We hire out waste sorting lines, and our picking machines need to know what lies on the belt before it reaches them.
We want a recognition station: a frame over the belt with a colour camera and its own lighting. Picking and computing are done elsewhere.

1. Volume 150 a year. Works cost at most 4,500 USD each, with tooling written off in the first year.
2. It stands on the conveyor's two side flanges. We tap M8 holes right through their 11 mm of steel, on two lines 1,420 mm apart, spaced along the belt to your pattern.
3. The belt runs 300 mm below the flanges, and waste fills it to flange level. The camera must see 1,200 mm of width at flange level and resolve 1.2 mm per pixel or finer on the belt.
4. Room: 1,300 mm along the belt and 1,300 mm above the flanges, at any setting. At the standard setting nothing over the belt hangs lower than 450 mm above the flanges.
5. Sites differ. The camera must move 60 mm up and down, and 200 mm each way along and across the belt. Lamps must tilt 50 degrees from straight down and swivel 40 degrees each way. One fitter does this a few times a year with ordinary hand tools.
6. Crews lean on things. A 150 N push on a lamp or the camera must not shift its aim, and a slackened clamp must not drop anything into the waste.
7. Dusty halls up to 40 °C, hosed down. Electrical housings to IP65.
8. Supply is single-phase, 120 V, at most 210 W, through half-inch liquid-tight conduit. Data leaves by RJ45. All exposed metal is earthed.
9. At most 70 kg, for a small hoist and two people.
10. We expect a general machine builder with sheet-metal, machining, welding and painting capacity, and outside suppliers for castings, mouldings, extrusions, rubber, stampings and electronics.

---

**Lens height sets the frame**

The view comes first. A 1/1.8 inch sensor with its 7.07 mm side across the belt and a 3.5 mm lens sees 7.07/3.5 = 2.02 mm of width per mm of distance. With the lens front 785 mm above the flanges it sees 1,590 mm there, more than the 1,380 mm between the side frames. On the belt, 1,085 mm away, 2,190 mm spread over 2,048 pixels gives 1.07 mm per pixel. The spare width serves the camera's travel: with the lens 120 mm lower, a camera 200 mm off centre and let down by 60 mm would see only 1,100 mm.

A 6 mm lens distorts less, but 1,200 mm of width then needs 1,018 mm of height. The camera housing rises 275 mm above the lens front, so with 60 mm of lift the top would reach 1,353 mm. That breaks the headroom limit, so the 3.5 mm lens stays.

**A portal, bolted together**

A mast on one flange would leave the aisle open, but its arm must reach 710 mm to the middle. In a 40 mm aluminium profile (second moment about 95,000 mm⁴) a 150 N push bends that arm 2.7 mm. The same profile spanning 1,380 mm between two posts bends 1.2 mm, even if its ends are taken as hinged. The portal wins and loads both flanges.

Welded steel tube, 40 x 40 x 3, is the other candidate. The frame and deck use 15.8 m of bar. Steel at 3.5 kg/m instead of 1.8 adds 27 kg and takes the station past 70 kg, and it would still need slides added for every setting. T-slot profile in 6063-T6 is frame and slideway in one, so 15 sawn bars make the structure: four posts of 1,095 mm, six rails of 920, four cross beams of 1,380 and a bridge of 400.

**Three slides without a motor**

Settings change a few times a year, so motors and encoders would only add cost and faults. A deck of two cross beams slides up and down the posts, two rails slide across on the deck, and a bridge slides along the rails. Travels are 100 mm down and 117 up, 380 each way across, and 272 and 370 along.

The same gusset joins all the bars, 22 in all, with a two-thread nut under each leg. An M8 at 15 N m clamps with 15/(0.2 x 0.008) = 9.4 kN. At a friction of 0.15 the eight deck screws hold 11 kN, against about 150 N of deck weight. A nut locked in each post by a set screw catches a slackened deck 100 mm below its standard height.

**Lamps that stay put when the camera moves**

Lamps on the deck would need aiming again after every camera move. Four lamps therefore hang from the two top beams, 465 mm each side of the middle, and light the waste from both ends of the frame.

Power sets their size. 32 V at 1.4 A is 45 W each, or 179 W for four. With drivers at 90% and 5 W for the camera, the station draws about 204 W.

Each lamp sits in a yoke of 6 mm S355, bent at 10 mm radius. It tilts on two M8 side screws from about 5 degrees past plumb to 60. It swivels 45 degrees each way on a middle bolt, while a second bolt 24 mm away runs in a curved slot. Both stay in, so a slackened lamp still hangs on two bolts. Outer bolts would have to come out above the belt for swivelling, so there are none: the clamp bolt holds the yoke at any angle.

**What a 150 N lean does**

- **Lamp swivel:** the worst lever is 187 mm, at full tilt, which gives 28 N m. The clamp bolt alone holds 0.15 x 9.4 kN x 24 mm = 34 N m on one face.
- **Lamp tilt:** a push at the middle of the bezel makes 10 N m. A push on the free edge, at worst 215 mm from the pivot, makes 32 N m. In cast threads, at 10 N m, the side screws would hold only 30 N m. Steel thread inserts in the lugs let them take 15 N m, which clamps with 9.4 kN each. Two sides with two faces each, at 8 mm radius, then hold 45 N m.
- **Camera:** the far edge of its cap is about 207 mm from the tilt axis, so a push there makes 31 N m. Two M6 lock screws at 4 N m, 24 mm from the axis, hold 48 N m on two faces each.

**Heat out, water out**

A lamp sheds about 50 W. Its 21 stamped fins of 210 x 64 mm have 0.55 m² of surface. At 5 W/m²K that is 18 K of rise, so the casting runs near 58 °C in a 40 °C hall. A plain cast back would have a small fraction of that area.

The glass sits in a silicone channel under a bezel with fourteen screws. The camera cap seals on a radial O-ring and its window on a face O-ring. Box lids close on sponge gaskets, with metal lands that set the squeeze. Every cable enters through a gland, and the box mounting screws have bonded seals.

**Tooling for 150 a year**

Lamp bodies, the camera housing, the three boxes and the network case's cover are sand-cast in A356, with draft and milled faces. If a die for the lamp costs 40,000 USD, it adds 67 USD to each of 600 lamps, or 267 USD to a station in the first year. Sand patterns avoid that.

Apart from the stamped fins, flat and bent metal pieces are laser-cut and need no tools of their own. The gusset does earn an extrusion die: 3,300 a year are slices of one bar. Camera, lens, drivers, glass, glands, terminal blocks and the camera's power injector are bought.

**Mains, earth and data**

Conduit enters a feed box with a fuse on the near left post. A junction box above it shares the supply among four lamp leads and a network case, which powers the camera through its data cable. Anodised bars insulate, so the gussets stay bare and the two-thread nuts have hard ridges that cut through the coating. Two 4 mm² straps earth the frame at both ends. Paint insulates too, so the camera's bracket and the lamps' yokes are zinc plated instead. A two-thread nut bonds the bracket to the bridge, and the tilt screws carry the earth on from bracket to housing and from lamp to yoke. Toothed washers under the camera cap's screws and under one screw of each bezel bond these. The camera's cable slides through an eye on the bridge and hangs in a free turn, which pays out as the camera moves.

**Building and servicing**

Nuts go into the bars while their ends are open. Two side frames and the deck are built separately and joined, then come the camera, the lamps and the wired boxes. A pane or LED board is changed from the front, after the bezel. A whole lamp is wired through to the junction box, so changing one means opening that box or the lamp. I accept this to save four outdoor connectors.

**Check against the brief**

1. Cost: not costed. Quotes for every piece, with assembly and tooling, have to be summed against 4,500 USD. Sand castings, sawn stock profile, one gusset and hand settings serve it.
2. Mounting: met, with M8 x 16 screws through 5 mm feet on lines 1,420 mm apart.
3. View: met over the 60 mm of height each way, but only by the lens's nominal angle. A central camera sees all 1,380 mm between the side frames. The worst case is 200 mm off centre and 60 mm down, where the side frame leaves 690 + 1.01 x 725 - 200 = 1,222 mm. With the camera 60 mm up, the belt gets 1.13 mm per pixel. At the deck's lowest stop, 40 mm beyond the travel asked for, the width off centre falls to 1,180 mm. With 22 mm to spare, the lens's true angle of view must be checked. So must the exposure, as lamps 120 mm lower would give about a quarter more light at flange level.
4. Room: met, at about 1,160 mm along the belt and 1,260 mm high with a lamp at its worst angle. The lowest cable hangs at about 655 mm at the standard setting. With the bridge moved left or the deck lowered, the free turn hangs deeper and must be tied up.
5. Settings: ranges met by the travels above. Hex keys and a spanner fit every clamp, but one fitter can't safely reset the deck's height until the lifting screws of point 6 are in. Beyond the travels asked for, the camera or its rails can meet a lamp.
6. Push: camera, lamp swivel and lamp tilt hold by calculation, the tilt with 45 N m against 32 at the free edge. No slackened clamp drops anything into the waste, but a safe hold for the deck is missed: slackened at the top of its travel, it can fall 217 mm to its stops. A lifting screw from each top beam must carry the deck while its clamps are loose. How it passes the deck beam and follows 217 mm of travel has to be worked out.
7. IP65 and lamp temperature: to be tested.
8. Supply: 204 W against 210 W is close and to be tested. Conduit and RJ45 are met. Earthing is missed at the lamps' glued fins: they are anodised, so a link to one of the 21 need not reach the next. How all of them get a bond to the lamp's body has to be worked out. Elsewhere its continuity is to be tested.
9. Mass: estimated at about 60 kg with its cables, to be weighed.
10. Making: sawing, laser-cutting, bending, machining and painting suit the works you expect, and castings, extrusions, rubber, stampings and electronics come from outside. Zinc plating and anodising are on neither of your lists, so a supplier for them has to be agreed.

**Open points**

Not yet in the model that follows:
- Holding up release: lifting screws for the deck, earth bonds for the lamps' fins.

design.py (build123d, millimetres) builds the pieces and their assembly, and ends with product, the parts list, where each made piece names the folder of its shop programs. Its other words: bodies: what moves as one, the first standing still; joins: how the copies of a body hold; joints: a tree, each at 0 in the pose drawn; stops: copies that meet at the end of a range; cables: drawn only; order: each copy with the way it comes from, and how far; show: about six seconds of the product at work; stands: false if it is held, hung or bolted down; mounted: what a wall, door or bench holds; hosted: borne by the machine named in part_of; part_of: the larger machine; yearly: how many are made in a year; spec: the ratings, loads, sizes and flows of such a product; drives: what moves each axis. Part 1 of 3:

FILE: design.py
"""Over-belt waste recognition station: a T-slot frame with one camera and four floodlights."""
import math
from collections import defaultdict, namedtuple
from functools import cache

from build123d import *


# ---------------------------------------------------------------- frame
FRAME_L, FRAME_W, FRAME_H = 1000, 1460, 975  # along the belt, across it, and its top above the zero of all heights
POST_L = 1095  # tall enough for the camera to see 1200 of width from 200 off centre
BASE_Z = FRAME_H - POST_L  # the posts stand on the flanges, 120 below that zero
DECK_Z = 720  # middle of the lower cross beams
RAIL_Y = 220  # middle of each camera rail
BRIDGE_X = -90  # middle of the camera bridge
DECK_DROP, STOP_SCREW_L = 100, 10  # down to the nuts that set screws lock in the posts

# T-slot profile 40 x 40, slot 8
PROFILE, PROFILE_R = 40, 4
SLOT_OPEN, SLOT_WIDE, SLOT_FLOOR, SLOT_DEEP = 8.2, 20.4, 11.2, 12.2
LIP, LIP_ROOT, LIP_LAND = 4.5, 2.4, 14  # lip at the opening and at its root; width over both lands
CORE_BORE, CORNER_VOID, SKIN = 6.8, 6.2, 2
END_BREAK = 0.3  # all edges of both sawn ends are broken on a rotary brush before anodising

POST_X, POST_Y = (FRAME_L - PROFILE) / 2, (FRAME_W - PROFILE) / 2
INNER_X, INNER_Y = FRAME_L / 2 - PROFILE, FRAME_W / 2 - PROFILE
TOP_Z = FRAME_H - PROFILE / 2
RAIL_L, BEAM_L, BRIDGE_L = 2 * INNER_X, 2 * INNER_Y, 2 * RAIL_Y - PROFILE

# Screws go into metal only, with medium thread locker: M8 into slot nuts and into the lamps' thread inserts at 15 N m, M6 at 4, set screws at 3,
# the LED board's M3 at 0.25. Earth screws, and the gussets' screws, which carry the earth from profile to profile, go in dry,
# and so do the yokes' bolts, whose serrated flanges lock them anew after each aiming. Dry for the earth's sake are also the screws
# of the camera's bracket and cap, the tilt and pivot screws, and the one screw of each bezel that has a toothed washer.
M8_CLEAR, M8_CLOSE, M6_CLEAR, M4_CLEAR, M3_CLEAR = 9, 8.5, 6.6, 4.5, 3.4
GUSSET_LEG, GUSSET_W, GUSSET_T = 78, PROFILE, 5  # an M8 x 16 fills the slot nut and ends 1.2 off the floor
GUSSET_TIP, GUSSET_WEB, GUSSET_R = 5, 4, 2  # height of the legs' ends, sloping web, inner corners
GUSSET_HOLES = (20, 60)
GUSSET_WINDOW = (28, 16)  # the screws and their key pass through
FOOT_LEG, FOOT_W, FOOT_T = 75, 38, 5
FOOT_HOLES = (20, 55)

# slot nut, slot 8, M8
NUT_L, NUT_W, NUT_B, NUT_EDGE, NUT_NECK, NUT_RIB, NUT_END = 22, 13.5, 6.4, 4, 7.8, 1.2, 8
NUT_BALL, NUT_BALL_OUT = 3.5, 1.3
TWIN_PITCH, TWIN_END = GUSSET_HOLES[1] - GUSSET_HOLES[0], 10  # a nut with two threads lies under each leg of a gusset
TWIN_RIDGE_AT, TWIN_RIDGE = 5.5, (0.1, 0.4)  # a hard ridge under each lip presses with 1500 MPa and cuts through the anodising: place, tip and height
FLANGE_Z = 11  # top of the conveyor's flanges; the anchor screws reach so far into tapped bars under them

# ---------------------------------------------------------------- floodlight: z = 0 at the rim's front, z toward the fins, x toward the tip
LAMP_Y = 465
LAMP_TILTS = {(-1, -1): 16, (-1, 1): 19, (1, -1): 6, (1, 1): 28}  # as aimed, from plumb
TILT_MOST, SWIVEL_MOST = 60, 45  # both end at stops on the yoke, while the lead is still slack
DRAFT, WALL = 1.5, 4
RIM_L, RIM_W, RIM_T, RIM_R = 272, 206, 12, 8
TRAY_L, TRAY_W, TRAY_R, ROOM_R, TRAY_BACK = 236, 172, 4, 6, 47.5
TRAY_FLOOR = TRAY_BACK - WALL
SEAT_L, SEAT_W, SEAT_R, SEAT_Z = 211, 162, 8, 49  # machined seat of the fins
GUARD_Z, GUARD_FOOT, GUARD_TOP = 90, 12, 7  # tall ribs round the fins: height, width at foot and top
END_GUARDS, END_GUARD_PITCH = 8, 22
END_GUARD_REACH = (108, 126, 110, 120)  # inner and outer face at the foot, and at the top
SIDE_GUARDS, SIDE_GUARD_PITCH, SIDE_GUARD_X = 4, 29, 22
SIDE_GUARD_REACH = (82.5, 94, 84.5, 91.5)
RIB_XS, RIB_FOOT, RIB_TOP, RIB_Z = (-102, -88, -42, -28, -14, 0), 6, 4, 44  # short ribs along the sides
GUARD_RIB_XS = [SIDE_GUARD_X + (k + 0.5) * SIDE_GUARD_PITCH for k in range(SIDE_GUARDS - 1)]  # and one between each two tall ones
RIB_REACH = (83, 92, 84, 89)
PIVOT_X, PIVOT_Z = -65, 74
LUG_R, LUG_IN, LUG_FACE, LUG_STOCK = 11, 83, 95, 4
LUG_LEAD_IN = (4, 1.5)  # on the edge that enters the yoke first: length and depth
LUG_INSERT, LUG_INSERT_SUNK = (8, 12, 9), 0.5  # steel thread insert: bore, outside, length; and how far it lies under the lug's face
LAMP_BOSS_X, LAMP_BOSS_W, LAMP_GLAND_Z = -127.5, 42, 29  # cable entry
GLASS_L, GLASS_W, GLASS_T, GLASS_R, GLASS_ROOM = 240, 176, 4, 10, 3  # the squeezed gasket fills 85% of its room
GASKET_T, GASKET_SET, GASKET_LAP = 2, 1.6, 5  # each lip free and squeezed, its lap on the glass
GASKET_WEB, GASKET_PIP, GASKET_PLAY = 1.5, 2.5, 0.25  # round pips on its web centre the pane in the recess
RECESS = GLASS_T + 2 * GASKET_SET
BEZEL_T = 3
BEZEL_WINDOW = (158, 150)
BEZEL_EDGE, BEZEL_PITCH = 6, 60  # the screws stand close enough to keep the gasket squeezed between them
BEZEL_TAIL_PITCH = 50  # closer at the cable's end, so that the bezel fits one way only
BEZEL_SIDES = [((k - 1.5) * BEZEL_PITCH, side * (RIM_W / 2 - BEZEL_EDGE)) for k in range(4) for side in (-1, 1)]
BEZEL_ENDS = [(side * (RIM_L / 2 - BEZEL_EDGE), (k - 1) * pitch) for k in range(3) for side, pitch in ((-1, BEZEL_TAIL_PITCH), (1, BEZEL_PITCH))]
BEZEL_HOLES = BEZEL_SIDES + BEZEL_ENDS
LED_X, LED_Z = 30, 39  # middle of the LED field, machined seat of its board
BOARD_L, BOARD_W, BOARD_T, BOARD_R, BOARD_SHIFT = 116, 90, 1.6, 3, -8
BOARD_HOLES, BOARD_HOLE_D = [(a * 43, b * 38) for a in (-1, 1) for b in (-1, 1)], 3.2
LED_ROWS, FIELD_PITCH = (-27.5, -7.5, 7.5, 27.5), 25  # screws between the rows press the board on its pad under every LED
FIELD_HOLES = [(k * FIELD_PITCH, sum(pair) / 2) for k in (-1, 0, 1) for pair in (LED_ROWS[:2], LED_ROWS[2:])]
BOARD_SOCKET, SOCKET_PITCH = (-60.5, -14), 2  # JST S2B-PH-SM4-TB, a keyed two-pole socket whose mouth faces the driver
PH_SOCKET, PH_MOUTH, PH_TAIL = (6, 7.9, 5.5), -4.4, 2.6  # its body, the place of its mouth, and its solder tails
PH_PLUG, PH_DEEP, PH_PLAY, PH_BARB = (5.8, 4.5, 6.85), 4.85, 0.05, 0.35  # JST PHR-2, and how far it goes into the socket
BOARD_THREAD, BOARD_DRILL = 6.7, 8.3
SPACER_H, HEAT_PAD_T = 3, 0.5
REFLECTOR_T, REFLECTOR_R, REFLECTOR_ANGLE, REFLECTOR_FLAP = 0.5, 1, 40, 36
REFLECTOR_BASE, REFLECTOR_WINDOW, REFLECTOR_NOTCH = (100, 90), (78, 66), 1.5
DRIVER, DRIVER_X = (34, 110, 24), -70
DRIVER_SCREWS, DRIVER_EAR_T, DRIVER_SEAT = 122, 1.5, 12  # pitch of its ears, their thickness, width of its seat
DRIVER_INPUTS, DRIVER_OUTPUTS, DRIVER_WAY = (-12, -7), (9, 5), (2.4, 6)  # push-in terminals in its ends, from its middle, and their bore and depth
EARTH_AT, EARTH_Z, EARTH_BOSS = (-101, -58), 34, 10
FIN_L, FIN_H, FIN_T, FIN_PITCH, FINS = 210, 64, 0.5, 8, 21
FIN_FIELDS, FIN_SLIT, FIN_SLIT_DEEP, FIN_R = 5, 3, 36, 2
FIN_LOCK = (44, 54)  # the locks at both ends of each fin
FIN_STACK = (FINS - 1) * FIN_PITCH + FIN_T
YOKE_T, YOKE_W, YOKE_R, YOKE_ARM = 6, 28, 10, 105
YOKE_PLAY = 0.5  # at each lug, for coat and bend; the pivot screws draw the arms in
SWIVEL_CLAMP_AT = 24  # beside the pivot a second bolt runs in a curved slot: it stays in, ends the swivel and clamps it at any angle
YOKE_SWELL = (56, 26, 56)  # the base widens round that slot: its width, and where its flanks begin and end
YOKE_BEAK = (21, 5)  # on each arm's end, where the lug's shoulder stops the tilt: reach and height
WIDE_WASHER, PIVOT_LOCK, EARTH_LOCK = (8.4, 24, 2), (8.4, 15, 0.8), (4.3, 8, 0.5)  # bore, outside, thickness

# ---------------------------------------------------------------- camera: z = 0 at the housing's mouth
CAMERA_X, CAMERA_Z = 22, 669
MOUTH_R, DOME_R, BARREL_H, HOUSING_WALL = 67, 71, 200, 4.5
MOUTH_BORE, MOUTH_H, MOUTH_RUN, LEAD_IN = 110, 14, 10, 1
MOUTH_LEAD, NOSE_LEAD = 30, 20  # angles of the lead-ins on bore and spigot
KEEL_X, KEEL_W, KEEL_Z, KEEL_DRAFT = -90, 46, (90, 102, 178, 222), 2  # the mounting keel's corners, from below
TILT_X, TILT_Z, TILT_BOSS, TILT_FLARE, TILT_SPAN = -78, 139, 16, 2.5, 50  # the bosses' flanks lead into the bracket
TILT_THREAD, TILT_DRILL = 9.5, 12.5
TILT_WASHER, TILT_LOCK = (6.4, 12, 1.6), (6.1, 11.8, 1.6)
CAMERA_GLAND_SEAT, CAMERA_GLAND_X, CAMERA_GLAND_THREAD = 24, -88, 15
LABEL, LABEL_AT, LABEL_DEEP = (30, 52), (6, 142), 1
CAMERA_TILT, LOCK_DROP = 6, 24  # the lock screws stand below the pivots, in curved slots
TILT_HOLES = (TILT_Z, TILT_Z - LOCK_DROP)
CAP_T, SPIGOT_H, SPIGOT_PLAY, CAP_POCKET = 10, 11, 0.1, 96
NOSE_PLAY, NOSE_TAPER = 0.6, 2.5  # beyond its O-ring the spigot is relieved, so that it cannot wedge
CAP_BOLTS, CAP_THREAD, CAP_DRILL = 122, 9, 12
CAP_GROOVE_Z, CAP_GROOVE_W, CAP_GROOVE_D = 4, 3.1, 106  # for an O-ring 105 x 2.5, which goes in with silicone grease
DOWEL, DOWEL_ANGLE, DOWEL_CLEAR = (4, 16), 70, 4.2  # clocks the cap, and with it the camera
DOWEL_REAM, DOWEL_DEEP, DOWEL_CORE, DOWEL_DRILL = 3.98, 8, 3.8, 11  # its press seat in the housing
APERTURE, WINDOW_D, WINDOW_T, WINDOW_ROOM = 38, 50, 3, 0.25
WINDOW_SEAT, WINDOW_RING_D, WINDOW_RING_DEEP = 4.1, 46, 1.3  # for an O-ring 42 x 2
PAD_T, PAD_SET = 1, 0.8
RING_D, RING_T, RING_BOLTS, RING_BORE = 72, 2, 62, 42
CARRIER_T, CARRIER_R, CARRIER_W, CARRIER_FOOT, CARRIER_H = 2, 2, 40, 22, 86
CARRIER_X, CARRIER_HOLES = 18.5, [(15, -12), (15, 12)]
IMAGER, IMAGER_L, IMAGER_Z, IMAGER_FOOT, IMAGER_THREAD = 29, 42, 36, 4, 5
IMAGER_HOLES = [(-10, 50), (10, 50), (0, 70)]
LENS_D, LENS_L, LENS_GLASS, C_MOUNT = 32, 40, 20, 25.4  # C-mount, 1 inch x 32
FOCAL = 3.5  # the sensor's 7.07 side lies across the belt and sees 1590 of width at the flanges
DESICCANT = (10, 34, 26)
BRACKET_T, BRACKET_R, BRACKET_W, BRACKET_HOLE_Y = 5, 10, 96, TWIN_PITCH / 2
BRACKET_PLAY = 0.4  # at each ear, for coat and bend; the tilt screws draw the ears in
BRACKET_EAR, BRACKET_EAR_R = (38, 74), 10  # root of the ears above the bridge's middle

# ---------------------------------------------------------------- boxes: z = 0 at the back, y up
CastBox = namedtuple("CastBox", "length height depth mounts block screws entries strapped panel terminals", defaults=(False, 0, None))
JUNCTION_AT, FEED_AT, CASE_AT = (-660, 888), (-473, 372), (582, 882)
JUNCTION = CastBox(190, 150, 74, [(POST_Y + JUNCTION_AT[0], y) for y in (-42, 42)], (-15, 0), 92,
                   [(5, 1, 40, 40), (62, -1, 40, 16), (22, -1, 46, 16), (-18, -1, 46, 16), (-58, -1, 36, 16)])  # entries: x, wall, z, thread
FEED = CastBox(120, 116, 64, [(-POST_X - FEED_AT[0], y) for y in (-33, 33)], (-7, 0), 68, [(-7, -1, 36, 20), (-29, 1, 28, 16)], strapped=True)
CASE = CastBox(212, 204, 53, [(x, TOP_Z - CASE_AT[1]) for x in (-70, 70)], (-22, 28), 122,
               [(-68, -1, 28, 16), (-22, -1, 28, 16), (37, -1, 28, 16), (-74, 1, 32, 12)],  # supply, link, camera, vent
               strapped=True, panel=1, terminals=(-56, -44))
BOX_R, BOX_INSET, BOX_BOSS, BOX_PAD, BOX_BACK = 6, 8, 14, 2, 6  # corner, lid screws, their bosses, back pad, floor
BOX_PAD_DRAFT = 10
MOUNT_SEAT, MOUNT_SEAT_Z = 18, 4  # spot faces for the bonded seals
BONDED_SEAL, BONDED_BORE, BONDED_LIP = (10.6, 14, 1), 8.7, 0.15  # its steel ring; bore of its lip, and how far that stands out
PLINTH_W, PLINTH_Z, PLINTH_THREAD, PLINTH_DRILL = 10, 17, 8.5, 11.5
LID_T, LID_SEAL_T, LID_SEAL_SET, LID_SEAL_BAND = 3, 4, 2.7, 5  # closed-cell EPDM sponge with an adhesive back, free and squeezed
LID_LAND = 8  # the lid screws clamp on these lands, which set the squeeze
LID_THREAD, LID_DRILL = 10.5, 13.5
LID_STUD = 28  # from the lid's corner to its earth stud
Lug = namedtuple("Lug", "bore outside t barrel wire")  # crimped ring terminals, each for the wire that it takes
CORE_LUG, EARTH_LUG = Lug(4.3, 8, 0.75, 3.6, 2), Lug(4.3, 8, 0.75, 4.3, 2.8)  # M4, for 0.75 and for 1.5 mm2
STRAP_LUG, BONDING_LUG = Lug(4.3, 8, 1, 6, 4.2), Lug(8.4, 14, 1, 6, 4.2)  # M4 and M8, for 4 mm2
LUG_NECK, LUG_BARREL = 3, 10  # lengths
EARTH_GAP, FEED_BOND_Z, CASE_BOND_Y = 14, 285, 603  # from a terminal block's screw to the earth screw; where the straps meet the post and the top beam
SPLITTER, SPLITTER_WAYS, SPLITTER_WAY, SPLITTER_POLE = (82, 44, 16), 8, 10, 14  # distribution block
FUSE_BLOCK, FUSE_POLES, FUSE_POLE = (56, 26, 22), 4, 13  # live, neutral and two bridged earth poles
CASE_BLOCK, CASE_POLE, CASE_BLOCK_SCREWS = (44, 26, 16), 10, 56  # the same poles without a fuse, where the network case's lead ends
BLOCK_EAR, BLOCK_EAR_T, BLOCK_WAY = 10, 3, (3.4, 8)  # their ears; bore and depth of a wire's entry
CASE_COVER, CASE_BOW, CASE_PANEL = 6, 10, (180, 46)  # the cover's edge and bow; length of the sunk side panels and their height from the back
COVER_SEAT, COVER_POCKET = 4, 9  # under and round the cover screws' heads
INJECTOR, INJECTOR_PORT = (64, 110, 30), 19  # lies on its side, with room before its ports to draw the plugs
RJ45, JACK_PLAY, PLUG_OUT = (11.7, 8, 14), 0.1, 14  # data plug: width, height, depth in the socket
LINK_SOCKET, LINK_SLEEVE = (22, 30), 24  # in-line data socket: its body, and the length of its cable sleeve
C5_LOBES, C5_LOBE, C5_DEEP, C5_BODY, PLUG_GRIP = ((-5, -2.25), (5, -2.25), (0, 2.25)), 8.2, 14, (22.5, 16), 0.06  # IEC 60320 C5: live, neutral, earth

# glands, and the vent plug, by thread: spanner size, height, thread length, bore, lock nut's spanner size and height
GLANDS = {12: (17, 6, 10, 0, 15, 2.8), 16: (19, 23, 12, 10, 19, 2.8), 20: (27, 30, 12, 14, 24, 3), 40: (53, 46, 14, 32, 50, 5)}
LEAD_D, DATA_D, FEED_D, CONDUIT_D, PIGTAIL_D = 7, 6, 9, 21, 6
CORE_D, LINK_D, STRAP_D, LED_WIRE_D = CORE_LUG.wire, EARTH_LUG.wire, STRAP_LUG.wire, 1.4  # 0.75, 1.5 and 4 mm2, and AWG 24
LEAD_TURN = 4 * LEAD_D
TIE_W, TIE_T = 4.8, 1.3
TIE_DROP, TIE_SIDE = (PROFILE + LEAD_D) / 2 + 0.5, 4  # where the leads lie under a profile
RAIL_TIES, BEAM_TIES = (-260, 350), {-1: (-345, -30, 280), 1: (-590, -295, 320)}  # along the near top rail and each top beam
HOLDER_BASE, HOLDER_FOOT, HOLDER_OUT = 3.5, 12, 4  # straps on feet in the slots, where a tie cannot go round the profile: height and width of the foot, gap under the cables
THREEFOLD = 1 + 2 / math.sqrt(3)  # a bundle of three cables, in diameters of one
LEAD_BUNDLE = round(THREEFOLD * LEAD_D, 1)
HOLDERS = (-440, 155, 315)  # along the left deck beam; holders in place of ties, so that the camera rails can slide
LEAD_HOLDER_Y, SMALL_COIL_Z, LINK_SOCKET_Z = -480, 765, 560  # holders under the left top beam, and on the near left post
EYE_Y, BRIDGE_HOLDER_Y = 70, -80  # on the bridge the camera's cable slides through an eye, and is gripped further on
EYE_BORE, EYE_T = 12, 3
SPARE_SWING, SPARE_H, SPARE_OUT = 135, 180, (26, 16)  # between the two hangs a free turn, which pays out the camera's travel: its swing along the bridge, its depth, and how far its ends stand off
COIL_TOP, COIL_BUNDLE = (-378, 962), (72, 25)  # x and z where the spare lead hangs; how far out and down it reaches in its tie

UP = (Align.CENTER, Align.CENTER, Align.MIN)
DOWN = (Align.CENTER, Align.CENTER, Align.MAX)
SIDES = (-1, 1)
CORNERS = [(a, b) for a in SIDES for b in SIDES]
SLOPE = math.tan(math.radians(DRAFT))


def at(origin, z=(0, 0, 1), x=None):
    return Location(Plane(origin, x_dir=x, z_dir=z))


def circle_of(diameter, count, start=0):
    return [(diameter / 2 * math.cos(a), diameter / 2 * math.sin(a)) for a in (math.radians(start + 360 * k / count) for k in range(count))]


def blind_hole(d, thread, core, deep):
    """A tapped hole that runs down from z = 0 and ends in the drill's point."""
    point = 0.3 * core
    with BuildPart() as hole:
        with BuildSketch(Plane.XZ):
            Polygon((0, 0), (0, -deep), (core / 2, point - deep), (core / 2, -thread), (d / 2, -thread), (d / 2, 0), align=None)
        revolve(axis=Axis.Z)
    return hole.part


def flange(width, t, radius, angle, leg):
    """A bend that starts on the X axis and rises toward +Y, with its leg, whose outline starts at y = 0."""
    axis = Axis((0, 0, t + radius), (1, 0, 0))
    with BuildPart() as part:
        with BuildSketch(Plane.XZ):
            Rectangle(width, t, align=(Align.CENTER, Align.MIN))
        revolve(axis=axis, revolution_arc=angle)
        add(extrude(leg, amount=t, dir=(0, 0, 1), mode=Mode.PRIVATE).rotate(axis, angle))
    return part.part


# ================================================================ frame
def profile_outline():
    """The section's corners as (x, y, radius), counter-clockwise."""
    face = PROFILE / 2
    half = [(SLOT_OPEN / 2, face, 0.8), (SLOT_OPEN / 2, face - LIP, 0.4), (LIP_LAND / 2, face - LIP, 0.4), (LIP_LAND / 2, face - LIP_ROOT, 0.5),
            (SLOT_WIDE / 2, face - LIP_ROOT, 0.5), (SLOT_WIDE / 2, face - SLOT_DEEP + (SLOT_WIDE - SLOT_FLOOR) / 2, 1), (SLOT_FLOOR / 2, face - SLOT_DEEP, 1)]
    side, outline = [(face, face, PROFILE_R), *half, *[(-x, y, r) for x, y, r in reversed(half)]], []
    for _ in range(4):
        outline += side
        side = [(-y, x, r) for x, y, r in side]
    return outline


def rounded(corners):
    """A face through (x, y, radius) corners."""
    with BuildSketch() as sketch:
        Polygon(*[c[:2] for c in corners], align=None)
        for radius in sorted({c[2] for c in corners} - {0}):
            fillet([v for v in sketch.vertices() if any(r == radius and math.hypot(v.X - x, v.Y - y) < 1e-4 for x, y, r in corners)], radius)
    return sketch.sketch


@cache
def profile_section():
    pitch = PROFILE - 2 * SKIN - CORNER_VOID
    with BuildSketch() as section:
        add(rounded(profile_outline()))
        Circle(CORE_BORE / 2, mode=Mode.SUBTRACT)
        with GridLocations(pitch, pitch, 2, 2):
            RectangleRounded(CORNER_VOID, CORNER_VOID, PROFILE_R - SKIN, mode=Mode.SUBTRACT)
    return section.sketch


def profile(length):
    with BuildPart() as bar:
        extrude(profile_section(), amount=length, dir=(0, 0, 1))
        chamfer(bar.faces().filter_by(Plane.XY).edges(), END_BREAK)
    return bar.part


def make_post():
    return profile(POST_L)


def make_rail():
    return profile(RAIL_L)


def make_cross_beam():
    return profile(BEAM_L)


def make_bridge():
    return profile(BRIDGE_L)


def gusset_section():
    inner = GUSSET_LEG + GUSSET_TIP - GUSSET_WEB * math.sqrt(2) - GUSSET_T
    with BuildSketch() as section:
        add(rounded([(0, 0, 1), (GUSSET_LEG, 0, 0.5), (GUSSET_LEG, GUSSET_TIP, 2), (GUSSET_TIP, GUSSET_LEG, 2), (0, GUSSET_LEG, 0.5)]))
        add(rounded([(GUSSET_T, GUSSET_T, GUSSET_R), (inner, GUSSET_T, 0.5), (GUSSET_T, inner, 0.5)]), mode=Mode.SUBTRACT)
    return section.sketch


GUSSET_SLOPE_AT = (GUSSET_LEG + GUSSET_TIP) / math.sqrt(2)  # from the corner to the sloping face
GUSSET_WINDOW_AT = (GUSSET_HOLES[1] - GUSSET_HOLES[0]) / math.sqrt(2)
GUSSET_WINDOW_DEEP = GUSSET_WEB + 0.3


def make_gusset():
    with BuildPart() as gusset:
        extrude(gusset_section(), amount=GUSSET_W / 2, both=True)
        with BuildSketch(Plane((0, 0, 0), x_dir=(-1, 1, 0), z_dir=(1, 1, 0)).offset(GUSSET_SLOPE_AT)):
            with Locations((-GUSSET_WINDOW_AT, 0), (GUSSET_WINDOW_AT, 0)):
                SlotOverall(*GUSSET_WINDOW)
        extrude(amount=-GUSSET_WINDOW_DEEP, mode=Mode.SUBTRACT)
        with Locations(*[at((h, 0, 0), (0, 1, 0)) for h in GUSSET_HOLES], *[at((0, h, 0), (1, 0, 0)) for h in GUSSET_HOLES]):
            Cylinder(M8_CLEAR / 2, GUSSET_T + 1, align=UP, mode=Mode.SUBTRACT)
    return gusset.part


def make_foot():
    with BuildPart() as foot:
        with BuildSketch():
            Polygon((0, 0), (FOOT_LEG, 0), (FOOT_LEG, FOOT_T), (FOOT_T, FOOT_T), (FOOT_T, FOOT_LEG), (0, FOOT_LEG), align=None)
        extrude(amount=FOOT_W / 2, both=True)
        with Locations(*[at((h, 0, 0), (0, 1, 0)) for h in FOOT_HOLES], *[at((0, h, 0), (1, 0, 0)) for h in FOOT_HOLES]):
            Cylinder(M8_CLEAR / 2, FOOT_T, align=UP, mode=Mode.SUBTRACT)
    return foot.part


# ================================================================ floodlight
def rib(reach, foot, top, height, crown):
    """A rib that stands on the rim, reaching out along X."""
    with BuildPart() as part:
        for z, (inner, outer), width in ((RIM_T, reach[:2], foot), (height, reach[2:], top)):
            with BuildSketch(Plane.XY.offset(z)):
                with Locations(((inner + outer) / 2, 0)):
                    Rectangle(outer - inner, width)
        loft(ruled=True)
        fillet(part.faces().sort_by(Axis.Z)[-1].edges().filter_by(Axis.X), crown)
    return part.part


def pivot_lug():
    """The lug on the +Y side as cast, with stock on its face."""
    spread = (PIVOT_Z - RIM_T) * SLOPE
    with BuildPart() as lug:
        with BuildSketch(Plane.XZ):
            with BuildLine():
                Polyline((-LUG_R, PIVOT_Z), (-LUG_R - spread, RIM_T), (LUG_R + spread, RIM_T), (LUG_R, PIVOT_Z))
                ThreePointArc((LUG_R, PIVOT_Z), (0, PIVOT_Z + LUG_R), (-LUG_R, PIVOT_Z))
            make_face()
        extrude(amount=-RIM_W)
        top, outer = PIVOT_Z + LUG_R + 1, LUG_FACE + LUG_STOCK
        with BuildSketch(Plane.YZ):
            Polygon((LUG_IN - 1, RIM_T), (outer + spread, RIM_T), (outer - (top - PIVOT_Z) * SLOPE, top), (LUG_IN - 1 + (top - RIM_T) * SLOPE, top), align=None)
        extrude(amount=2 * LUG_R, both=True, mode=Mode.INTERSECT)
    return lug.part


def lamp_room():
    """The inside of the tray, less the seats of board and driver and the earth boss."""
    with BuildPart() as room:
        with BuildSketch():
            RectangleRounded(TRAY_L - 2 * WALL + 2 * RIM_T * SLOPE, TRAY_W - 2 * WALL + 2 * RIM_T * SLOPE, ROOM_R)
        extrude(amount=TRAY_FLOOR, taper=DRAFT)
        fillet(room.faces().sort_by(Axis.Z)[-1].edges(), 3)
        with BuildSketch(Plane.XY.offset(LED_Z)):
            with Locations((LED_X + BOARD_SHIFT, 0)):
                RectangleRounded(BOARD_L + 2, BOARD_W + 2, BOARD_R + 1)
            with Locations((DRIVER_X, 0)):
                SlotCenterToCenter(DRIVER_SCREWS, DRIVER_SEAT, rotation=90)
            with Locations(EARTH_AT):
                Circle(EARTH_BOSS / 2 + 0.4)
        extrude(amount=TRAY_BACK - LED_Z, taper=-5, mode=Mode.SUBTRACT)
        with Locations((*EARTH_AT, EARTH_Z)):
            Cone(EARTH_BOSS / 2, EARTH_BOSS / 2 + 0.4, LED_Z - EARTH_Z, align=UP, mode=Mode.SUBTRACT)
        fillet([edge for wire in room.faces().sort_by(Axis.Z)[-1].inner_wires() for edge in wire.edges()], 2)
    return room.part


@cache
def lamp_casting():
    """The body before its recess, lug faces and holes are cut."""
    end_guard = rib(END_GUARD_REACH, GUARD_FOOT, GUARD_TOP, GUARD_Z, 3)
    side_guard = rib(SIDE_GUARD_REACH, GUARD_FOOT, GUARD_TOP, GUARD_Z, 3)
    short_rib = rib(RIB_REACH, RIB_FOOT, RIB_TOP, RIB_Z, 1.5)
    lug, room = pivot_lug(), lamp_room()
    with BuildPart() as body:
        with BuildSketch():
            RectangleRounded(RIM_L, RIM_W, RIM_R)
        extrude(amount=RIM_T, taper=DRAFT)
        with BuildSketch(Plane.XY.offset(RIM_T)):
            RectangleRounded(TRAY_L, TRAY_W, TRAY_R)
        extrude(amount=TRAY_BACK - RIM_T, taper=DRAFT)
        with BuildSketch(Plane.XY.offset(RIM_T)):  # boss of the cable entry
            with Locations((LAMP_BOSS_X, 0)):
                RectangleRounded(20, LAMP_BOSS_W, 2, align=(Align.MIN, Align.CENTER))
        extrude(amount=TRAY_BACK - RIM_T, taper=DRAFT)
        with BuildSketch(Plane.XY.offset(TRAY_BACK)):
            RectangleRounded(SEAT_L, SEAT_W, SEAT_R)
        extrude(amount=SEAT_Z - TRAY_BACK, taper=DRAFT)
        with Locations(*[Location((0, (k - (END_GUARDS - 1) / 2) * END_GUARD_PITCH, 0), turn) for k in range(END_GUARDS) for turn in (0, 180)]):
            add(end_guard)
        with Locations(*[Location((SIDE_GUARD_X + k * SIDE_GUARD_PITCH, 0, 0), turn) for k in range(SIDE_GUARDS) for turn in (-90, 90)]):
            add(side_guard)
        with Locations(*[Location((x, 0, 0), turn) for x in (*RIB_XS, *GUARD_RIB_XS) for turn in (-90, 90)]):
            add(short_rib)
        with Locations(*[Location((PIVOT_X, 0, 0), turn) for turn in (0, 180)]):
            add(lug)
        add(room, mode=Mode.SUBTRACT)
    return body.part


LAMP_ENTRY = at((LAMP_BOSS_X + (LAMP_GLAND_Z - RIM_T) * SLOPE, 0, LAMP_GLAND_Z), (-1, 0, SLOPE), (0, 1, 0))
LAMP_EARTH = at((*EARTH_AT, EARTH_Z), (0, 0, -1), (0, 1, 0))
LUG_DROP = YOKE_W / 2 + 1  # from the pivot down to the lug's shoulder, which clears the end of the yoke's arm
LUG_SHOULDER, SHOULDER_HALF = PIVOT_Z - LUG_DROP, LUG_R + LUG_DROP * SLOPE
TILT_LEAST = math.degrees(math.atan(SHOULDER_HALF / LUG_DROP) - math.acos(YOKE_W / 2 / math.hypot(SHOULDER_HALF, LUG_DROP)))  # the arm meets the shoulder, just past plumb
LUG_RAMP = [(PIVOT_X - LUG_R + k * LUG_LEAD_IN[0], LUG_FACE + (k - 1) * LUG_LEAD_IN[1]) for k in (-1, 1)]
LAMP_THREADS = [*[(LED_X + x, y) for x, y in BOARD_HOLES + FIELD_HOLES], *[(DRIVER_X, side * DRIVER_SCREWS / 2) for side in SIDES]]  # M3


def make_lamp_body():
    casting = lamp_casting()
    board_hole, earth_hole = blind_hole(3, BOARD_THREAD, 2.5, BOARD_DRILL), blind_hole(4, PLINTH_THREAD, 3.3, PLINTH_DRILL)
    with BuildPart() as body:
        add(casting)
        with BuildSketch():  # recess for the glass
            RectangleRounded(GLASS_L + 2 * GLASS_ROOM, GLASS_W + 2 * GLASS_ROOM, GLASS_R + GLASS_ROOM)
        extrude(amount=RECESS, mode=Mode.SUBTRACT)
        with BuildSketch(Plane.XY.offset(LUG_SHOULDER)):  # faces of the lugs
            front, outside = PIVOT_X + 1.5 * LUG_R, LUG_FACE + 2 * LUG_STOCK
            Polygon(*LUG_RAMP, (front, LUG_FACE), (front, outside), (LUG_RAMP[0][0], outside), align=None)
            mirror(about=Plane.XZ)
        extrude(amount=3 * LUG_R, dir=(0, 0, 1), mode=Mode.SUBTRACT)
        with Locations(*[at((PIVOT_X, side * LUG_FACE, PIVOT_Z), (0, side, 0)) for side in SIDES]):
            Cylinder(LUG_INSERT[1] / 2, LUG_FACE - LUG_IN + 1, align=DOWN, mode=Mode.SUBTRACT)  # M12 x 1.5
        with Locations(*BEZEL_HOLES):
            Cylinder(2, RIM_T, align=UP, mode=Mode.SUBTRACT)  # M4
        with Locations(*[at((x, y, LED_Z), (0, 0, -1)) for x, y in LAMP_THREADS]):
            add(board_hole, mode=Mode.SUBTRACT)
        with Locations(LAMP_EARTH):
            add(earth_hole, mode=Mode.SUBTRACT)
        with Locations(LAMP_ENTRY):
            Cylinder(8, 18, align=DOWN, mode=Mode.SUBTRACT)  # M16 x 1.5
    return body.part


def fin_outline():
    field = FIN_L / FIN_FIELDS
    corners = [(-FIN_L / 2, 0, 0), (FIN_L / 2, 0, 0), (FIN_L / 2, FIN_H, FIN_R)]
    for k in range(1, FIN_FIELDS):
        right, left = FIN_L / 2 - k * field + FIN_SLIT / 2, FIN_L / 2 - k * field - FIN_SLIT / 2
        corners += [(right, FIN_H, FIN_R), (right, FIN_H - FIN_SLIT_DEEP, 0), (left, FIN_H - FIN_SLIT_DEEP, 0), (left, FIN_H, FIN_R)]
    return corners + [(-FIN_L / 2, FIN_H, FIN_R)]


def make_fin_stack():
    fin = rounded(fin_outline())
    with BuildPart() as stack:
        with BuildSketch(*[Plane.XY.offset(k * FIN_PITCH) for k in range(FINS)]):
            add(fin)
        extrude(amount=FIN_T)
        with BuildSketch():  # the folded feet, and the locks at both ends
            Rectangle(FIN_L, FIN_T, align=(Align.CENTER, Align.MIN))
            with Locations(*[(side * (FIN_L - FIN_T) / 2, FIN_LOCK[0]) for side in SIDES]):
                Rectangle(FIN_T, FIN_LOCK[1] - FIN_LOCK[0], align=(Align.CENTER, Align.MIN))
        extrude(amount=FIN_STACK)
    return stack.part


YOKE_FLAT = LUG_FACE + YOKE_PLAY - YOKE_R  # half the base between its bends


def yoke_base():
    swing = SWIVEL_MOST - math.degrees((M8_CLEAR - 8) / 2 / SWIVEL_CLAMP_AT)
    track = Edge.make_three_point_arc(*[Vector(SWIVEL_CLAMP_AT, 0).rotate(Axis.Z, turn) for turn in (-swing, 0, swing)])
    flank = [(YOKE_FLAT, YOKE_W / 2, 0), (YOKE_SWELL[2], YOKE_W / 2, 30), (YOKE_SWELL[1], YOKE_SWELL[0] / 2, 30)]
    edge = flank + [(-x, y, r) for x, y, r in reversed(flank)]
    with BuildSketch() as base:
        add(rounded([(side * x, side * y, r) for side in SIDES for x, y, r in edge]))
        SlotArc(track, M8_CLEAR, mode=Mode.SUBTRACT)
        Circle(M8_CLOSE / 2, mode=Mode.SUBTRACT)
    return base.sketch


def yoke_arm(side):
    """The arm on that side; its upper edge lies toward -side on X."""
    reach, tip = YOKE_ARM - YOKE_T - YOKE_R, YOKE_ARM - YOKE_T - YOKE_R + YOKE_BEAK[0]
    stop = Vector(SHOULDER_HALF, -LUG_DROP).rotate(Axis.Z, TILT_MOST).Y  # height of the shoulder's front corner at full tilt
    beak = [(stop, reach, 0), (stop, tip, 1), (stop + YOKE_BEAK[1], tip, 3), (YOKE_W / 2, reach + YOKE_W / 4, 10), (YOKE_W / 2, reach, 0)]
    with BuildSketch() as arm:
        Rectangle(YOKE_W, reach, align=(Align.CENTER, Align.MIN))
        add(rounded([(-side * up, along, r) for up, along, r in beak[::side]]))
        with Locations((0, reach)):
            Circle(YOKE_W / 2)
            Circle(M8_CLOSE / 2, mode=Mode.SUBTRACT)
    return arm.sketch


YOKE_BENDS = [Location((side * YOKE_FLAT, 0, 0), -side * 90) for side in SIDES]


def make_yoke():
    arms = [place * flange(YOKE_W, YOKE_T, YOKE_R, 90, yoke_arm(side)) for place, side in zip(YOKE_BENDS, SIDES)]
    with BuildPart() as yoke:
        extrude(yoke_base(), amount=YOKE_T)
        add(arms)
    return yoke.part


def make_bezel():
    with BuildPart() as bezel:
        with BuildSketch():
            RectangleRounded(RIM_L, RIM_W, RIM_R)
            with Locations((LED_X, 0)):
                RectangleRounded(*BEZEL_WINDOW, 10, mode=Mode.SUBTRACT)
            with Locations(*BEZEL_HOLES):
                Circle(M4_CLEAR / 2, mode=Mode.SUBTRACT)
        extrude(amount=BEZEL_T)
    return bezel.part


def gasket_outside():
    out = GLASS_ROOM - GASKET_PLAY - GASKET_PIP
    with BuildPart() as outside:
        with BuildSketch():
            RectangleRounded(GLASS_L + 2 * GASKET_WEB, GLASS_W + 2 * GASKET_WEB, GLASS_R + GASKET_WEB)
        extrude(amount=GLASS_T / 2 + GASKET_T, both=True)
        with GridLocations(GLASS_L + 2 * out, GLASS_W / 2, 2, 2):
            Sphere(GASKET_PIP, rotation=(0, 0, 90))
        with GridLocations(GLASS_L / 2, GLASS_W + 2 * out, 2, 2):
            Sphere(GASKET_PIP)
    return outside.part


def make_lamp_gasket():
    """A channel that is stretched round the glass, whose middle lies on z = 0."""
    outside = gasket_outside()
    with BuildPart() as gasket:
        add(outside)
        for lap, half in ((0, GLASS_T / 2), (GASKET_LAP, RECESS)):
            with BuildSketch():
                RectangleRounded(GLASS_L - 2 * lap, GLASS_W - 2 * lap, GLASS_R - lap)
            extrude(amount=half, both=True, mode=Mode.SUBTRACT)
    return gasket.part


def board_outline():
    with BuildSketch() as outline:
        with Locations((BOARD_SHIFT, 0)):
            RectangleRounded(BOARD_L, BOARD_W, BOARD_R)
        with Locations(*BOARD_HOLES, *FIELD_HOLES):
            Circle(BOARD_HOLE_D / 2, mode=Mode.SUBTRACT)
    return outline.sketch


def make_led_board():
    with BuildPart() as board:  # laminate with 24 thermal vias a LED (9 K/W) in place of an aluminium core
        extrude(board_outline(), amount=BOARD_T)
    return board.part


def make_thermal_pad():
    with BuildPart() as pad:
        extrude(board_outline(), amount=HEAT_PAD_T)
    return pad.part


def reflector_base():
    with BuildSketch() as base:
        Rectangle(*REFLECTOR_BASE)
        RectangleRounded(*REFLECTOR_WINDOW, 4, mode=Mode.SUBTRACT)
        with Locations(*BOARD_HOLES):
            Circle(M3_CLEAR / 2, mode=Mode.SUBTRACT)
    return base.sketch


def reflector_flap(width):
    flare = REFLECTOR_FLAP * math.cos(math.radians(REFLECTOR_ANGLE))
    return rounded([(-width / 2, 0, 0), (width / 2, 0, 0), (width / 2 + flare, REFLECTOR_FLAP, 2), (-width / 2 - flare, REFLECTOR_FLAP, 2)])


REFLECTOR_BENDS = [(Rot(0, 0, 90 * k) * Pos(0, REFLECTOR_BASE[1 - k % 2] / 2), REFLECTOR_BASE[k % 2] - 2 * REFLECTOR_NOTCH) for k in range(4)]


def make_reflector():
    flaps = [place * flange(width, REFLECTOR_T, REFLECTOR_R, REFLECTOR_ANGLE, reflector_flap(width)) for place, width in REFLECTOR_BENDS]
    with BuildPart() as reflector:
        extrude(reflector_base(), amount=REFLECTOR_T)
        add(flaps)
    return reflector.part


# ================================================================ camera
def housing_skin(inset):
    with BuildPart() as skin:
        with BuildSketch(Plane.XZ):
            with BuildLine():
                Polyline((0, BARREL_H + DOME_R - inset), (0, 0), (MOUTH_R - inset, 0), (DOME_R - inset, BARREL_H))
                RadiusArc((DOME_R - inset, BARREL_H), (0, BARREL_H + DOME_R - inset), inset - DOME_R)
            make_face()
        revolve(axis=Axis.Z)
    return skin.part


def housing_room(bore):
    """What the core leaves, with the mouth's inner flange."""
    flare_z = MOUTH_H + MOUTH_RUN
    flare_r = MOUTH_R + (DOME_R - MOUTH_R) * flare_z / BARREL_H - HOUSING_WALL
    r = DOME_R - HOUSING_WALL
    with BuildPart() as room:
        with BuildSketch(Plane.XZ):
            with BuildLine():
                Polyline((0, BARREL_H + r), (0, 0), (bore / 2, 0), (bore / 2, MOUTH_H), (MOUTH_BORE / 2 + 0.5, MOUTH_H + 1), (flare_r, flare_z), (r, BARREL_H))
                RadiusArc((r, BARREL_H), (0, BARREL_H + r), -r)
            make_face()
        revolve(axis=Axis.Z)
    return room.part


TILT_SEATS = [at((TILT_X, side * TILT_SPAN / 2, z), (0, side, 0)) for side in SIDES for z in TILT_HOLES]


@cache
def housing_outside():
    root = -MOUTH_R / 2
    keel = rounded([(root, KEEL_Z[0] - 6, 0), (root, KEEL_Z[3] + 16, 0), (KEEL_X, KEEL_Z[2], 30), (KEEL_X, KEEL_Z[1], 6)])
    skin, under = housing_skin(0), housing_skin(LABEL_DEEP)
    with BuildPart() as label:  # the bed of the type plate
        with BuildSketch(Plane.XZ.offset(DOME_R + 1)):
            with Locations(LABEL_AT):
                RectangleRounded(LABEL[0] + 2, LABEL[1] + 2, 4)
        extrude(amount=-12, taper=10)
        add(under, mode=Mode.SUBTRACT)
    with BuildPart() as housing:
        add(skin)
        for side in SIDES:
            extrude(Plane.XZ * keel, amount=KEEL_W / 2, dir=(0, side, 0), taper=KEEL_DRAFT)
        with Locations(*TILT_SEATS):
            Cone(TILT_BOSS / 2 + TILT_FLARE, TILT_BOSS / 2, (TILT_SPAN - KEEL_W) / 2 + 1, align=DOWN)
        add(label.part, mode=Mode.SUBTRACT)
    return housing.part


CAP_SCREWS = circle_of(CAP_BOLTS, 4, 45)
JACK_THREADS = circle_of(CAP_BOLTS, 2)  # two of the cap's own screws, turned in here, push it off
DOWEL_AT = circle_of(CAP_BOLTS, 1, DOWEL_ANGLE)[0]
MOUTH_LEAD_H, NOSE_LEAD_R = LEAD_IN / math.tan(math.radians(MOUTH_LEAD)), NOSE_TAPER * math.tan(math.radians(NOSE_LEAD))
CAMERA_ENTRY = at((CAMERA_GLAND_X, 0, TILT_Z), (-1, 0, 0), (0, 1, 0))


def make_camera_housing():
    outside, room = housing_outside(), housing_room(MOUTH_BORE)
    cap_hole, tilt_hole = blind_hole(4, CAP_THREAD, 3.3, CAP_DRILL), blind_hole(6, TILT_THREAD, 5, TILT_DRILL)
    dowel_hole = blind_hole(DOWEL_REAM, DOWEL_DEEP, DOWEL_CORE, DOWEL_DRILL)
    with BuildPart() as housing:
        add(outside)
        add(room, mode=Mode.SUBTRACT)
        Cone(MOUTH_BORE / 2 + LEAD_IN, MOUTH_BORE / 2, MOUTH_LEAD_H, align=UP, mode=Mode.SUBTRACT)
        with Locations(*[at((x, y, 0), (0, 0, -1)) for x, y in CAP_SCREWS]):
            add(cap_hole, mode=Mode.SUBTRACT)
        with Locations(at((*DOWEL_AT, 0), (0, 0, -1))):
            add(dowel_hole, mode=Mode.SUBTRACT)
        with Locations(*TILT_SEATS):
            add(tilt_hole, mode=Mode.SUBTRACT)
        with Locations(CAMERA_ENTRY):
            Cylinder(CAMERA_GLAND_SEAT / 2, 5, align=UP, mode=Mode.SUBTRACT)
            Cylinder(8, CAMERA_GLAND_THREAD, align=DOWN, mode=Mode.SUBTRACT)  # M16 x 1.5
            Cylinder(7.25, 32, align=DOWN, mode=Mode.SUBTRACT)
    return housing.part


RING_SCREWS = circle_of(RING_BOLTS, 4, 45)
CARRIER_SCREWS = [(CARRIER_X + x, y) for x, y in CARRIER_HOLES]
SPIGOT_R, NOSE_R = (MOUTH_BORE - SPIGOT_PLAY) / 2, (MOUTH_BORE - NOSE_PLAY) / 2
WINDOW_SEAT_Z = WINDOW_SEAT - CAP_T
CAP_THREAD_M3, CAP_DRILL_M3 = 5, 6.8


def make_camera_cap():
    groove, seat = CAP_GROOVE_Z + CAP_GROOVE_W, WINDOW_D / 2 + WINDOW_ROOM
    hole = blind_hole(3, CAP_THREAD_M3, 2.5, CAP_DRILL_M3)
    with BuildPart() as cap:
        with BuildSketch(Plane.XZ):
            Polygon((seat + 0.4, -CAP_T), (MOUTH_R - LEAD_IN, -CAP_T), (MOUTH_R, LEAD_IN - CAP_T), (MOUTH_R, 0), (SPIGOT_R, 0),
                    (SPIGOT_R, CAP_GROOVE_Z), (CAP_GROOVE_D / 2, CAP_GROOVE_Z), (CAP_GROOVE_D / 2, groove), (NOSE_R, groove),
                    (NOSE_R, SPIGOT_H - NOSE_TAPER), (NOSE_R - NOSE_LEAD_R, SPIGOT_H), (CAP_POCKET / 2, SPIGOT_H), (CAP_POCKET / 2, 0), (APERTURE / 2, 0),
                    (APERTURE / 2, WINDOW_SEAT_Z + WINDOW_RING_DEEP), (WINDOW_RING_D / 2, WINDOW_SEAT_Z + WINDOW_RING_DEEP), (WINDOW_RING_D / 2, WINDOW_SEAT_Z),
                    (seat, WINDOW_SEAT_Z), (seat, 0.4 - CAP_T), align=None)
        revolve(axis=Axis.Z)
        for spots, d in ((CAP_SCREWS, M4_CLEAR), (JACK_THREADS, 4), ([DOWEL_AT], DOWEL_CLEAR)):
            with Locations(*spots):
                Cylinder(d / 2, CAP_T, align=DOWN, mode=Mode.SUBTRACT)
        with Locations(*[at((x, y, -CAP_T), (0, 0, -1)) for x, y in RING_SCREWS], *CARRIER_SCREWS):
            add(hole, mode=Mode.SUBTRACT)
    return cap.part


def make_window_ring():
    with BuildPart() as ring:
        with BuildSketch():
            Circle(RING_D / 2)
            Circle(RING_BORE / 2, mode=Mode.SUBTRACT)
            with Locations(*RING_SCREWS):
                Circle(M3_CLEAR / 2, mode=Mode.SUBTRACT)
        extrude(amount=RING_T)
    return ring.part


def make_window_pad():
    with BuildPart() as pad:
        with BuildSketch():
            Circle(WINDOW_D / 2)
            Circle(RING_BORE / 2, mode=Mode.SUBTRACT)
        extrude(amount=PAD_T)
    return pad.part


CARRIER_BEND = Location((CARRIER_T + CARRIER_R, 0, 0), 90)


def carrier_foot():
    with BuildSketch() as foot:
        add(rounded([(CARRIER_T + CARRIER_R, -CARRIER_W / 2, 0), (CARRIER_FOOT, -CARRIER_W / 2, 3), (CARRIER_FOOT, CARRIER_W / 2, 3), (CARRIER_T + CARRIER_R, CARRIER_W / 2, 0)]))
        with Locations(*CARRIER_HOLES):
            Circle(M3_CLEAR / 2, mode=Mode.SUBTRACT)
    return foot.sketch


def carrier_wall():
    start = CARRIER_T + CARRIER_R
    with BuildSketch() as wall:
        add(rounded([(-CARRIER_W / 2, 0, 0), (CARRIER_W / 2, 0, 0), (CARRIER_W / 2, CARRIER_H - start, 3), (-CARRIER_W / 2, CARRIER_H - start, 3)]))
        with Locations(*[(y, z - start) for y, z in IMAGER_HOLES]):
            Circle(M3_CLEAR / 2, mode=Mode.SUBTRACT)
    return wall.sketch


def make_carrier():
    wall = flange(CARRIER_W, CARRIER_T, CARRIER_R, 90, carrier_wall())
    with BuildPart() as carrier:
        extrude(carrier_foot(), amount=CARRIER_T)
        add(CARRIER_BEND * wall)
    return carrier.part


# the bracket's back lies on z = 0, y is up from the bridge's middle, and its ears reach along z to the tilt axis
BRACKET_FLAT = TILT_SPAN / 2 + BRACKET_PLAY - BRACKET_R
BRACKET_X = BRIDGE_X - PROFILE / 2 - BRACKET_T
BRACKET_REACH, BRACKET_RISE = CAMERA_X + TILT_X - BRACKET_X, CAMERA_Z + TILT_Z - DECK_Z
BRACKET_BENDS = [Location((side * BRACKET_FLAT, sum(BRACKET_EAR) / 2, 0), -side * 90) for side in SIDES]

def bracket_back():
    low, top = PROFILE / 2 - 2, BRACKET_EAR[1]
    half = [(BRACKET_W / 2, -low, 5), (BRACKET_W / 2, low, 5), (BRACKET_FLAT, low, 14), (BRACKET_FLAT, top, 0)]
    with BuildSketch() as back:
        add(rounded(half + [(-x, y, r) for x, y, r in reversed(half)]))
        with Locations((-BRACKET_HOLE_Y, 0), (BRACKET_HOLE_Y, 0)):
            Circle(M8_CLEAR / 2, mode=Mode.SUBTRACT)
    return back.sketch


def bracket_ear(side):
    half, straight = (BRACKET_EAR[1] - BRACKET_EAR[0]) / 2, 14
    eye = Vector(-side * (BRACKET_RISE - sum(BRACKET_EAR) / 2), BRACKET_REACH - BRACKET_T - BRACKET_R)

    lock = eye + Vector(side * LOCK_DROP, 0)
    left, right = sorted((eye, lock), key=lambda v: v.X)

    def tangent(centre, x, turn):
        line = Vector(x, straight) - centre
        return centre + line.normalized().rotate(Axis.Z, turn * math.degrees(math.acos(BRACKET_EAR_R / line.length))) * BRACKET_EAR_R

    rise, swing = Vector(0, BRACKET_EAR_R), CAMERA_TILT - math.degrees((M6_CLEAR - 6) / 2 / LOCK_DROP)
    with BuildSketch() as ear:
        with BuildLine():
            Polyline(tangent(left, -half, -1), (-half, straight), (-half, 0), (half, 0), (half, straight), tangent(right, half, 1))
            RadiusArc(tangent(right, half, 1), right + rise, -BRACKET_EAR_R)
            Line(right + rise, left + rise)
            RadiusArc(left + rise, tangent(left, -half, -1), -BRACKET_EAR_R)
        make_face()
        with Locations(eye):
            Circle(M6_CLEAR / 2, mode=Mode.SUBTRACT)
        SlotArc(Edge.make_three_point_arc(*[eye + (lock - eye).rotate(Axis.Z, turn) for turn in (-swing, 0, swing)]), M6_CLEAR, mode=Mode.SUBTRACT)
    return ear.sketch


def make_camera_bracket():
    ears = [place * flange(BRACKET_EAR[1] - BRACKET_EAR[0], BRACKET_T, BRACKET_R, 90, bracket_ear(side)) for place, side in zip(BRACKET_BENDS, SIDES)]
    with BuildPart() as bracket:
        extrude(bracket_back(), amount=BRACKET_T)
        add(ears)
    return bracket.part


# ================================================================ boxes
def lid_screws(box):
    return [(a * (box.length / 2 - BOX_INSET), b * (box.height / 2 - BOX_INSET)) for a, b in CORNERS]


def block_screws(box):
    return [(box.block[0] + side * box.screws / 2, box.block[1]) for side in SIDES]


def terminal_screws(box):
    return [(box.terminals[0] + side * CASE_BLOCK_SCREWS / 2, box.terminals[1]) for side in SIDES] if box.terminals else []


def earth_screw(box):
    return (box.block[0] + box.screws / 2 + EARTH_GAP, box.block[1])


def strap_seat(box):
    """Of the earth screw on the back, whose thread lies in the same boss; z points out."""
    x, y = earth_screw(box)
    return at((x - EARTH_GAP / 2, y, BOX_PAD), (0, 0, -1), (1, 0, 0))


def box_mouth(box):
    return (box.length - 2 * (WALL + box.panel), box.height - 2 * WALL)


def box_pad(box):
    """Middle and size of the pad that lies on the profile; the rest of the back stands clear, so that the deck can slide past."""
    (x, y), (u, _) = box.mounts
    return ((x, 0), (PROFILE - 6, box.height - 20)) if x == u else ((0, y), (box.length - 20, PROFILE - 6))


def lid_stud(box):
    return (box.length / 2 - LID_STUD, LID_STUD - box.height / 2)


def entry(box, x, wall, z, thread=None):
    """On the drafted outer face of the top or bottom wall, with z pointing out."""
    return at((x, wall * (box.height / 2 - (box.depth - z) * SLOPE), z), (0, wall, -SLOPE), (1, 0, 0))


def plinth_outline(box):
    """The bosses under the screwed-in units and the earth screw."""
    (left, right), earth = block_screws(box), earth_screw(box)
    with BuildSketch() as outline:
        with Locations(left, *terminal_screws(box)):
            Circle(PLINTH_W / 2)
        with Locations(((right[0] + earth[0]) / 2, earth[1])):
            SlotCenterToCenter(earth[0] - right[0], PLINTH_W)
    return outline.sketch


def box_room(box):
    plinths = Pos(0, 0, PLINTH_Z) * plinth_outline(box)
    with BuildPart() as room:
        with BuildSketch(Plane.XY.offset(box.depth)) as mouth:
            Rectangle(*box_mouth(box))
            with Locations(*lid_screws(box)):
                Circle(BOX_BOSS / 2, mode=Mode.SUBTRACT)
            fillet(mouth.vertices(), BOX_R)
        extrude(amount=BOX_BACK - box.depth, taper=DRAFT)
        fillet(room.faces().sort_by(Axis.Z)[0].edges(), 3)
        extrude(plinths, amount=PLINTH_Z, dir=(0, 0, -1), taper=-5, mode=Mode.SUBTRACT)
        fillet([edge for wire in room.faces().sort_by(Axis.Z)[0].inner_wires() for edge in wire.edges()], 2)
    return room.part


def box_form(box, inset):
    with BuildPart() as form:
        with BuildSketch(Plane.XY.offset(box.depth)):
            RectangleRounded(box.length - 2 * inset, box.height, BOX_R)
        extrude(amount=BOX_PAD - box.depth, taper=DRAFT)
        fillet(form.faces().sort_by(Axis.Z)[0].edges(), 2)
    return form.part


def box_outside(box):
    full, sunk, (middle, size) = box_form(box, 0), box_form(box, box.panel), box_pad(box)
    half, top = CASE_PANEL[0] / 2, CASE_PANEL[1]
    panel = Plane.YZ * rounded([(-half - top * SLOPE, 0, 0), (half + top * SLOPE, 0, 0), (half, top, 4), (-half, top, 4)])
    with BuildPart() as shell:
        add(full)
        if box.panel:  # the side panels run out at the back, so that the pattern draws
            extrude(panel, amount=box.length, both=True, mode=Mode.SUBTRACT)
            add(sunk)
        with BuildSketch(Plane.XY.offset(BOX_PAD)):
            with Locations(middle):
                RectangleRounded(*size, 4)
        extrude(amount=-BOX_PAD, taper=BOX_PAD_DRAFT)
    return shell.part


def cast_box(box):
    outside, room = box_outside(box), box_room(box)
    lid_hole, plinth_hole = blind_hole(4, LID_THREAD, 3.3, LID_DRILL), blind_hole(4, PLINTH_THREAD, 3.3, PLINTH_DRILL)
    with BuildPart() as part:
        add(outside)
        add(room, mode=Mode.SUBTRACT)
        with Locations(*[(x, y, box.depth + LID_SEAL_SET) for x, y in lid_screws(box)]):
            Cylinder(LID_LAND / 2, LID_SEAL_SET, align=DOWN)
            add(lid_hole, mode=Mode.SUBTRACT)
        with Locations(*[(x, y, PLINTH_Z) for x, y in (*block_screws(box), *terminal_screws(box), earth_screw(box))]):
            add(plinth_hole, mode=Mode.SUBTRACT)
        if box.strapped:
            with Locations(strap_seat(box)):
                add(plinth_hole, mode=Mode.SUBTRACT)
        with Locations(*[(x, y, MOUNT_SEAT_Z) for x, y in box.mounts]):
            Cylinder(MOUNT_SEAT / 2, BOX_BACK, align=UP, mode=Mode.SUBTRACT)
            Cylinder(M8_CLOSE / 2, MOUNT_SEAT_Z, align=DOWN, mode=Mode.SUBTRACT)
        for hole in box.entries:
            with Locations(entry(box, *hole)):
                Cylinder(hole[3] / 2 + 0.25, 2 * WALL + 4, mode=Mode.SUBTRACT)
    return part.part


def box_lid(box):
    with BuildPart() as lid:
        with BuildSketch():
            RectangleRounded(box.length + 2, box.height + 2, BOX_R + 1)
            with Locations(*lid_screws(box)):
                Circle(M4_CLEAR / 2, mode=Mode.SUBTRACT)
            with Locations(lid_stud(box)):
                Circle(2, mode=Mode.SUBTRACT)  # takes an M4 clinch stud
        extrude(amount=LID_T)
    return lid.part


def lid_seal(box):
    with BuildSketch() as opening:
        Rectangle(box.length - 2 * LID_SEAL_BAND, box.height - 2 * LID_SEAL_BAND)
        with Locations(*lid_screws(box)):
            Circle(LID_LAND / 2 + 3.5, mode=Mode.SUBTRACT)
        fillet(opening.vertices(), 1.5)
    with BuildPart() as seal:
        with BuildSketch():
            RectangleRounded(box.length, box.height, BOX_R)
            add(opening.sketch, mode=Mode.SUBTRACT)
            with Locations(*lid_screws(box)):
                Circle(LID_LAND / 2, mode=Mode.SUBTRACT)
        extrude(amount=LID_SEAL_T)
    return seal.part


def make_junction_box():
    return cast_box(JUNCTION)


def make_junction_lid():
    return box_lid(JUNCTION)


def make_junction_gasket():
    return lid_seal(JUNCTION)


def make_feed_box():
    return cast_box(FEED)


def make_feed_lid():
    return box_lid(FEED)


def make_feed_gasket():
    return lid_seal(FEED)


def make_network_case():
    return cast_box(CASE)


def cover_bow(inset):
    """All that lies under the cover's bowed face, or under its inner one."""
    reach, edge = CASE.length / 2 + 1, CASE_COVER - inset
    with BuildPart() as bow:
        with BuildSketch(Plane.XZ):
            with BuildLine():
                Polyline((-reach, edge), (-reach, 0), (reach, 0), (reach, edge))
                ThreePointArc((reach, edge), (0, edge + CASE_BOW), (-reach, edge))
            make_face()
        extrude(amount=CASE.height, both=True)
    return bow.part


def cover_outside():
    bow = cover_bow(0)
    with BuildPart() as outside:
        with BuildSketch():
            RectangleRounded(CASE.length, CASE.height, BOX_R)
        extrude(amount=CASE_COVER + CASE_BOW + 1, taper=DRAFT)
        add(bow, mode=Mode.INTERSECT)
        fillet(outside.faces().sort_by(SortBy.AREA)[-1].edges(), 1.5)
    return outside.part


def cover_room():
    """The hollow, less the bosses of the screws and, in the middle, that of the earth screw."""
    bow = cover_bow(WALL)
    with BuildPart() as room:
        with BuildSketch() as mouth:
            Rectangle(CASE.length - 2 * LID_SEAL_BAND, CASE.height - 2 * LID_SEAL_BAND)
            with Locations(*lid_screws(CASE)):
                Circle(COVER_POCKET / 2 + WALL, mode=Mode.SUBTRACT)
            fillet(mouth.vertices(), BOX_R)
        extrude(amount=CASE_COVER + CASE_BOW, taper=DRAFT)
        add(bow, mode=Mode.INTERSECT)
        Cone(EARTH_BOSS / 2, EARTH_BOSS / 2 + 1, CASE_COVER + CASE_BOW, align=UP, mode=Mode.SUBTRACT)
        fillet(room.faces().filter_by(GeomType.CYLINDER).sort_by(SortBy.AREA)[-1].edges(), 2)
    return room.part
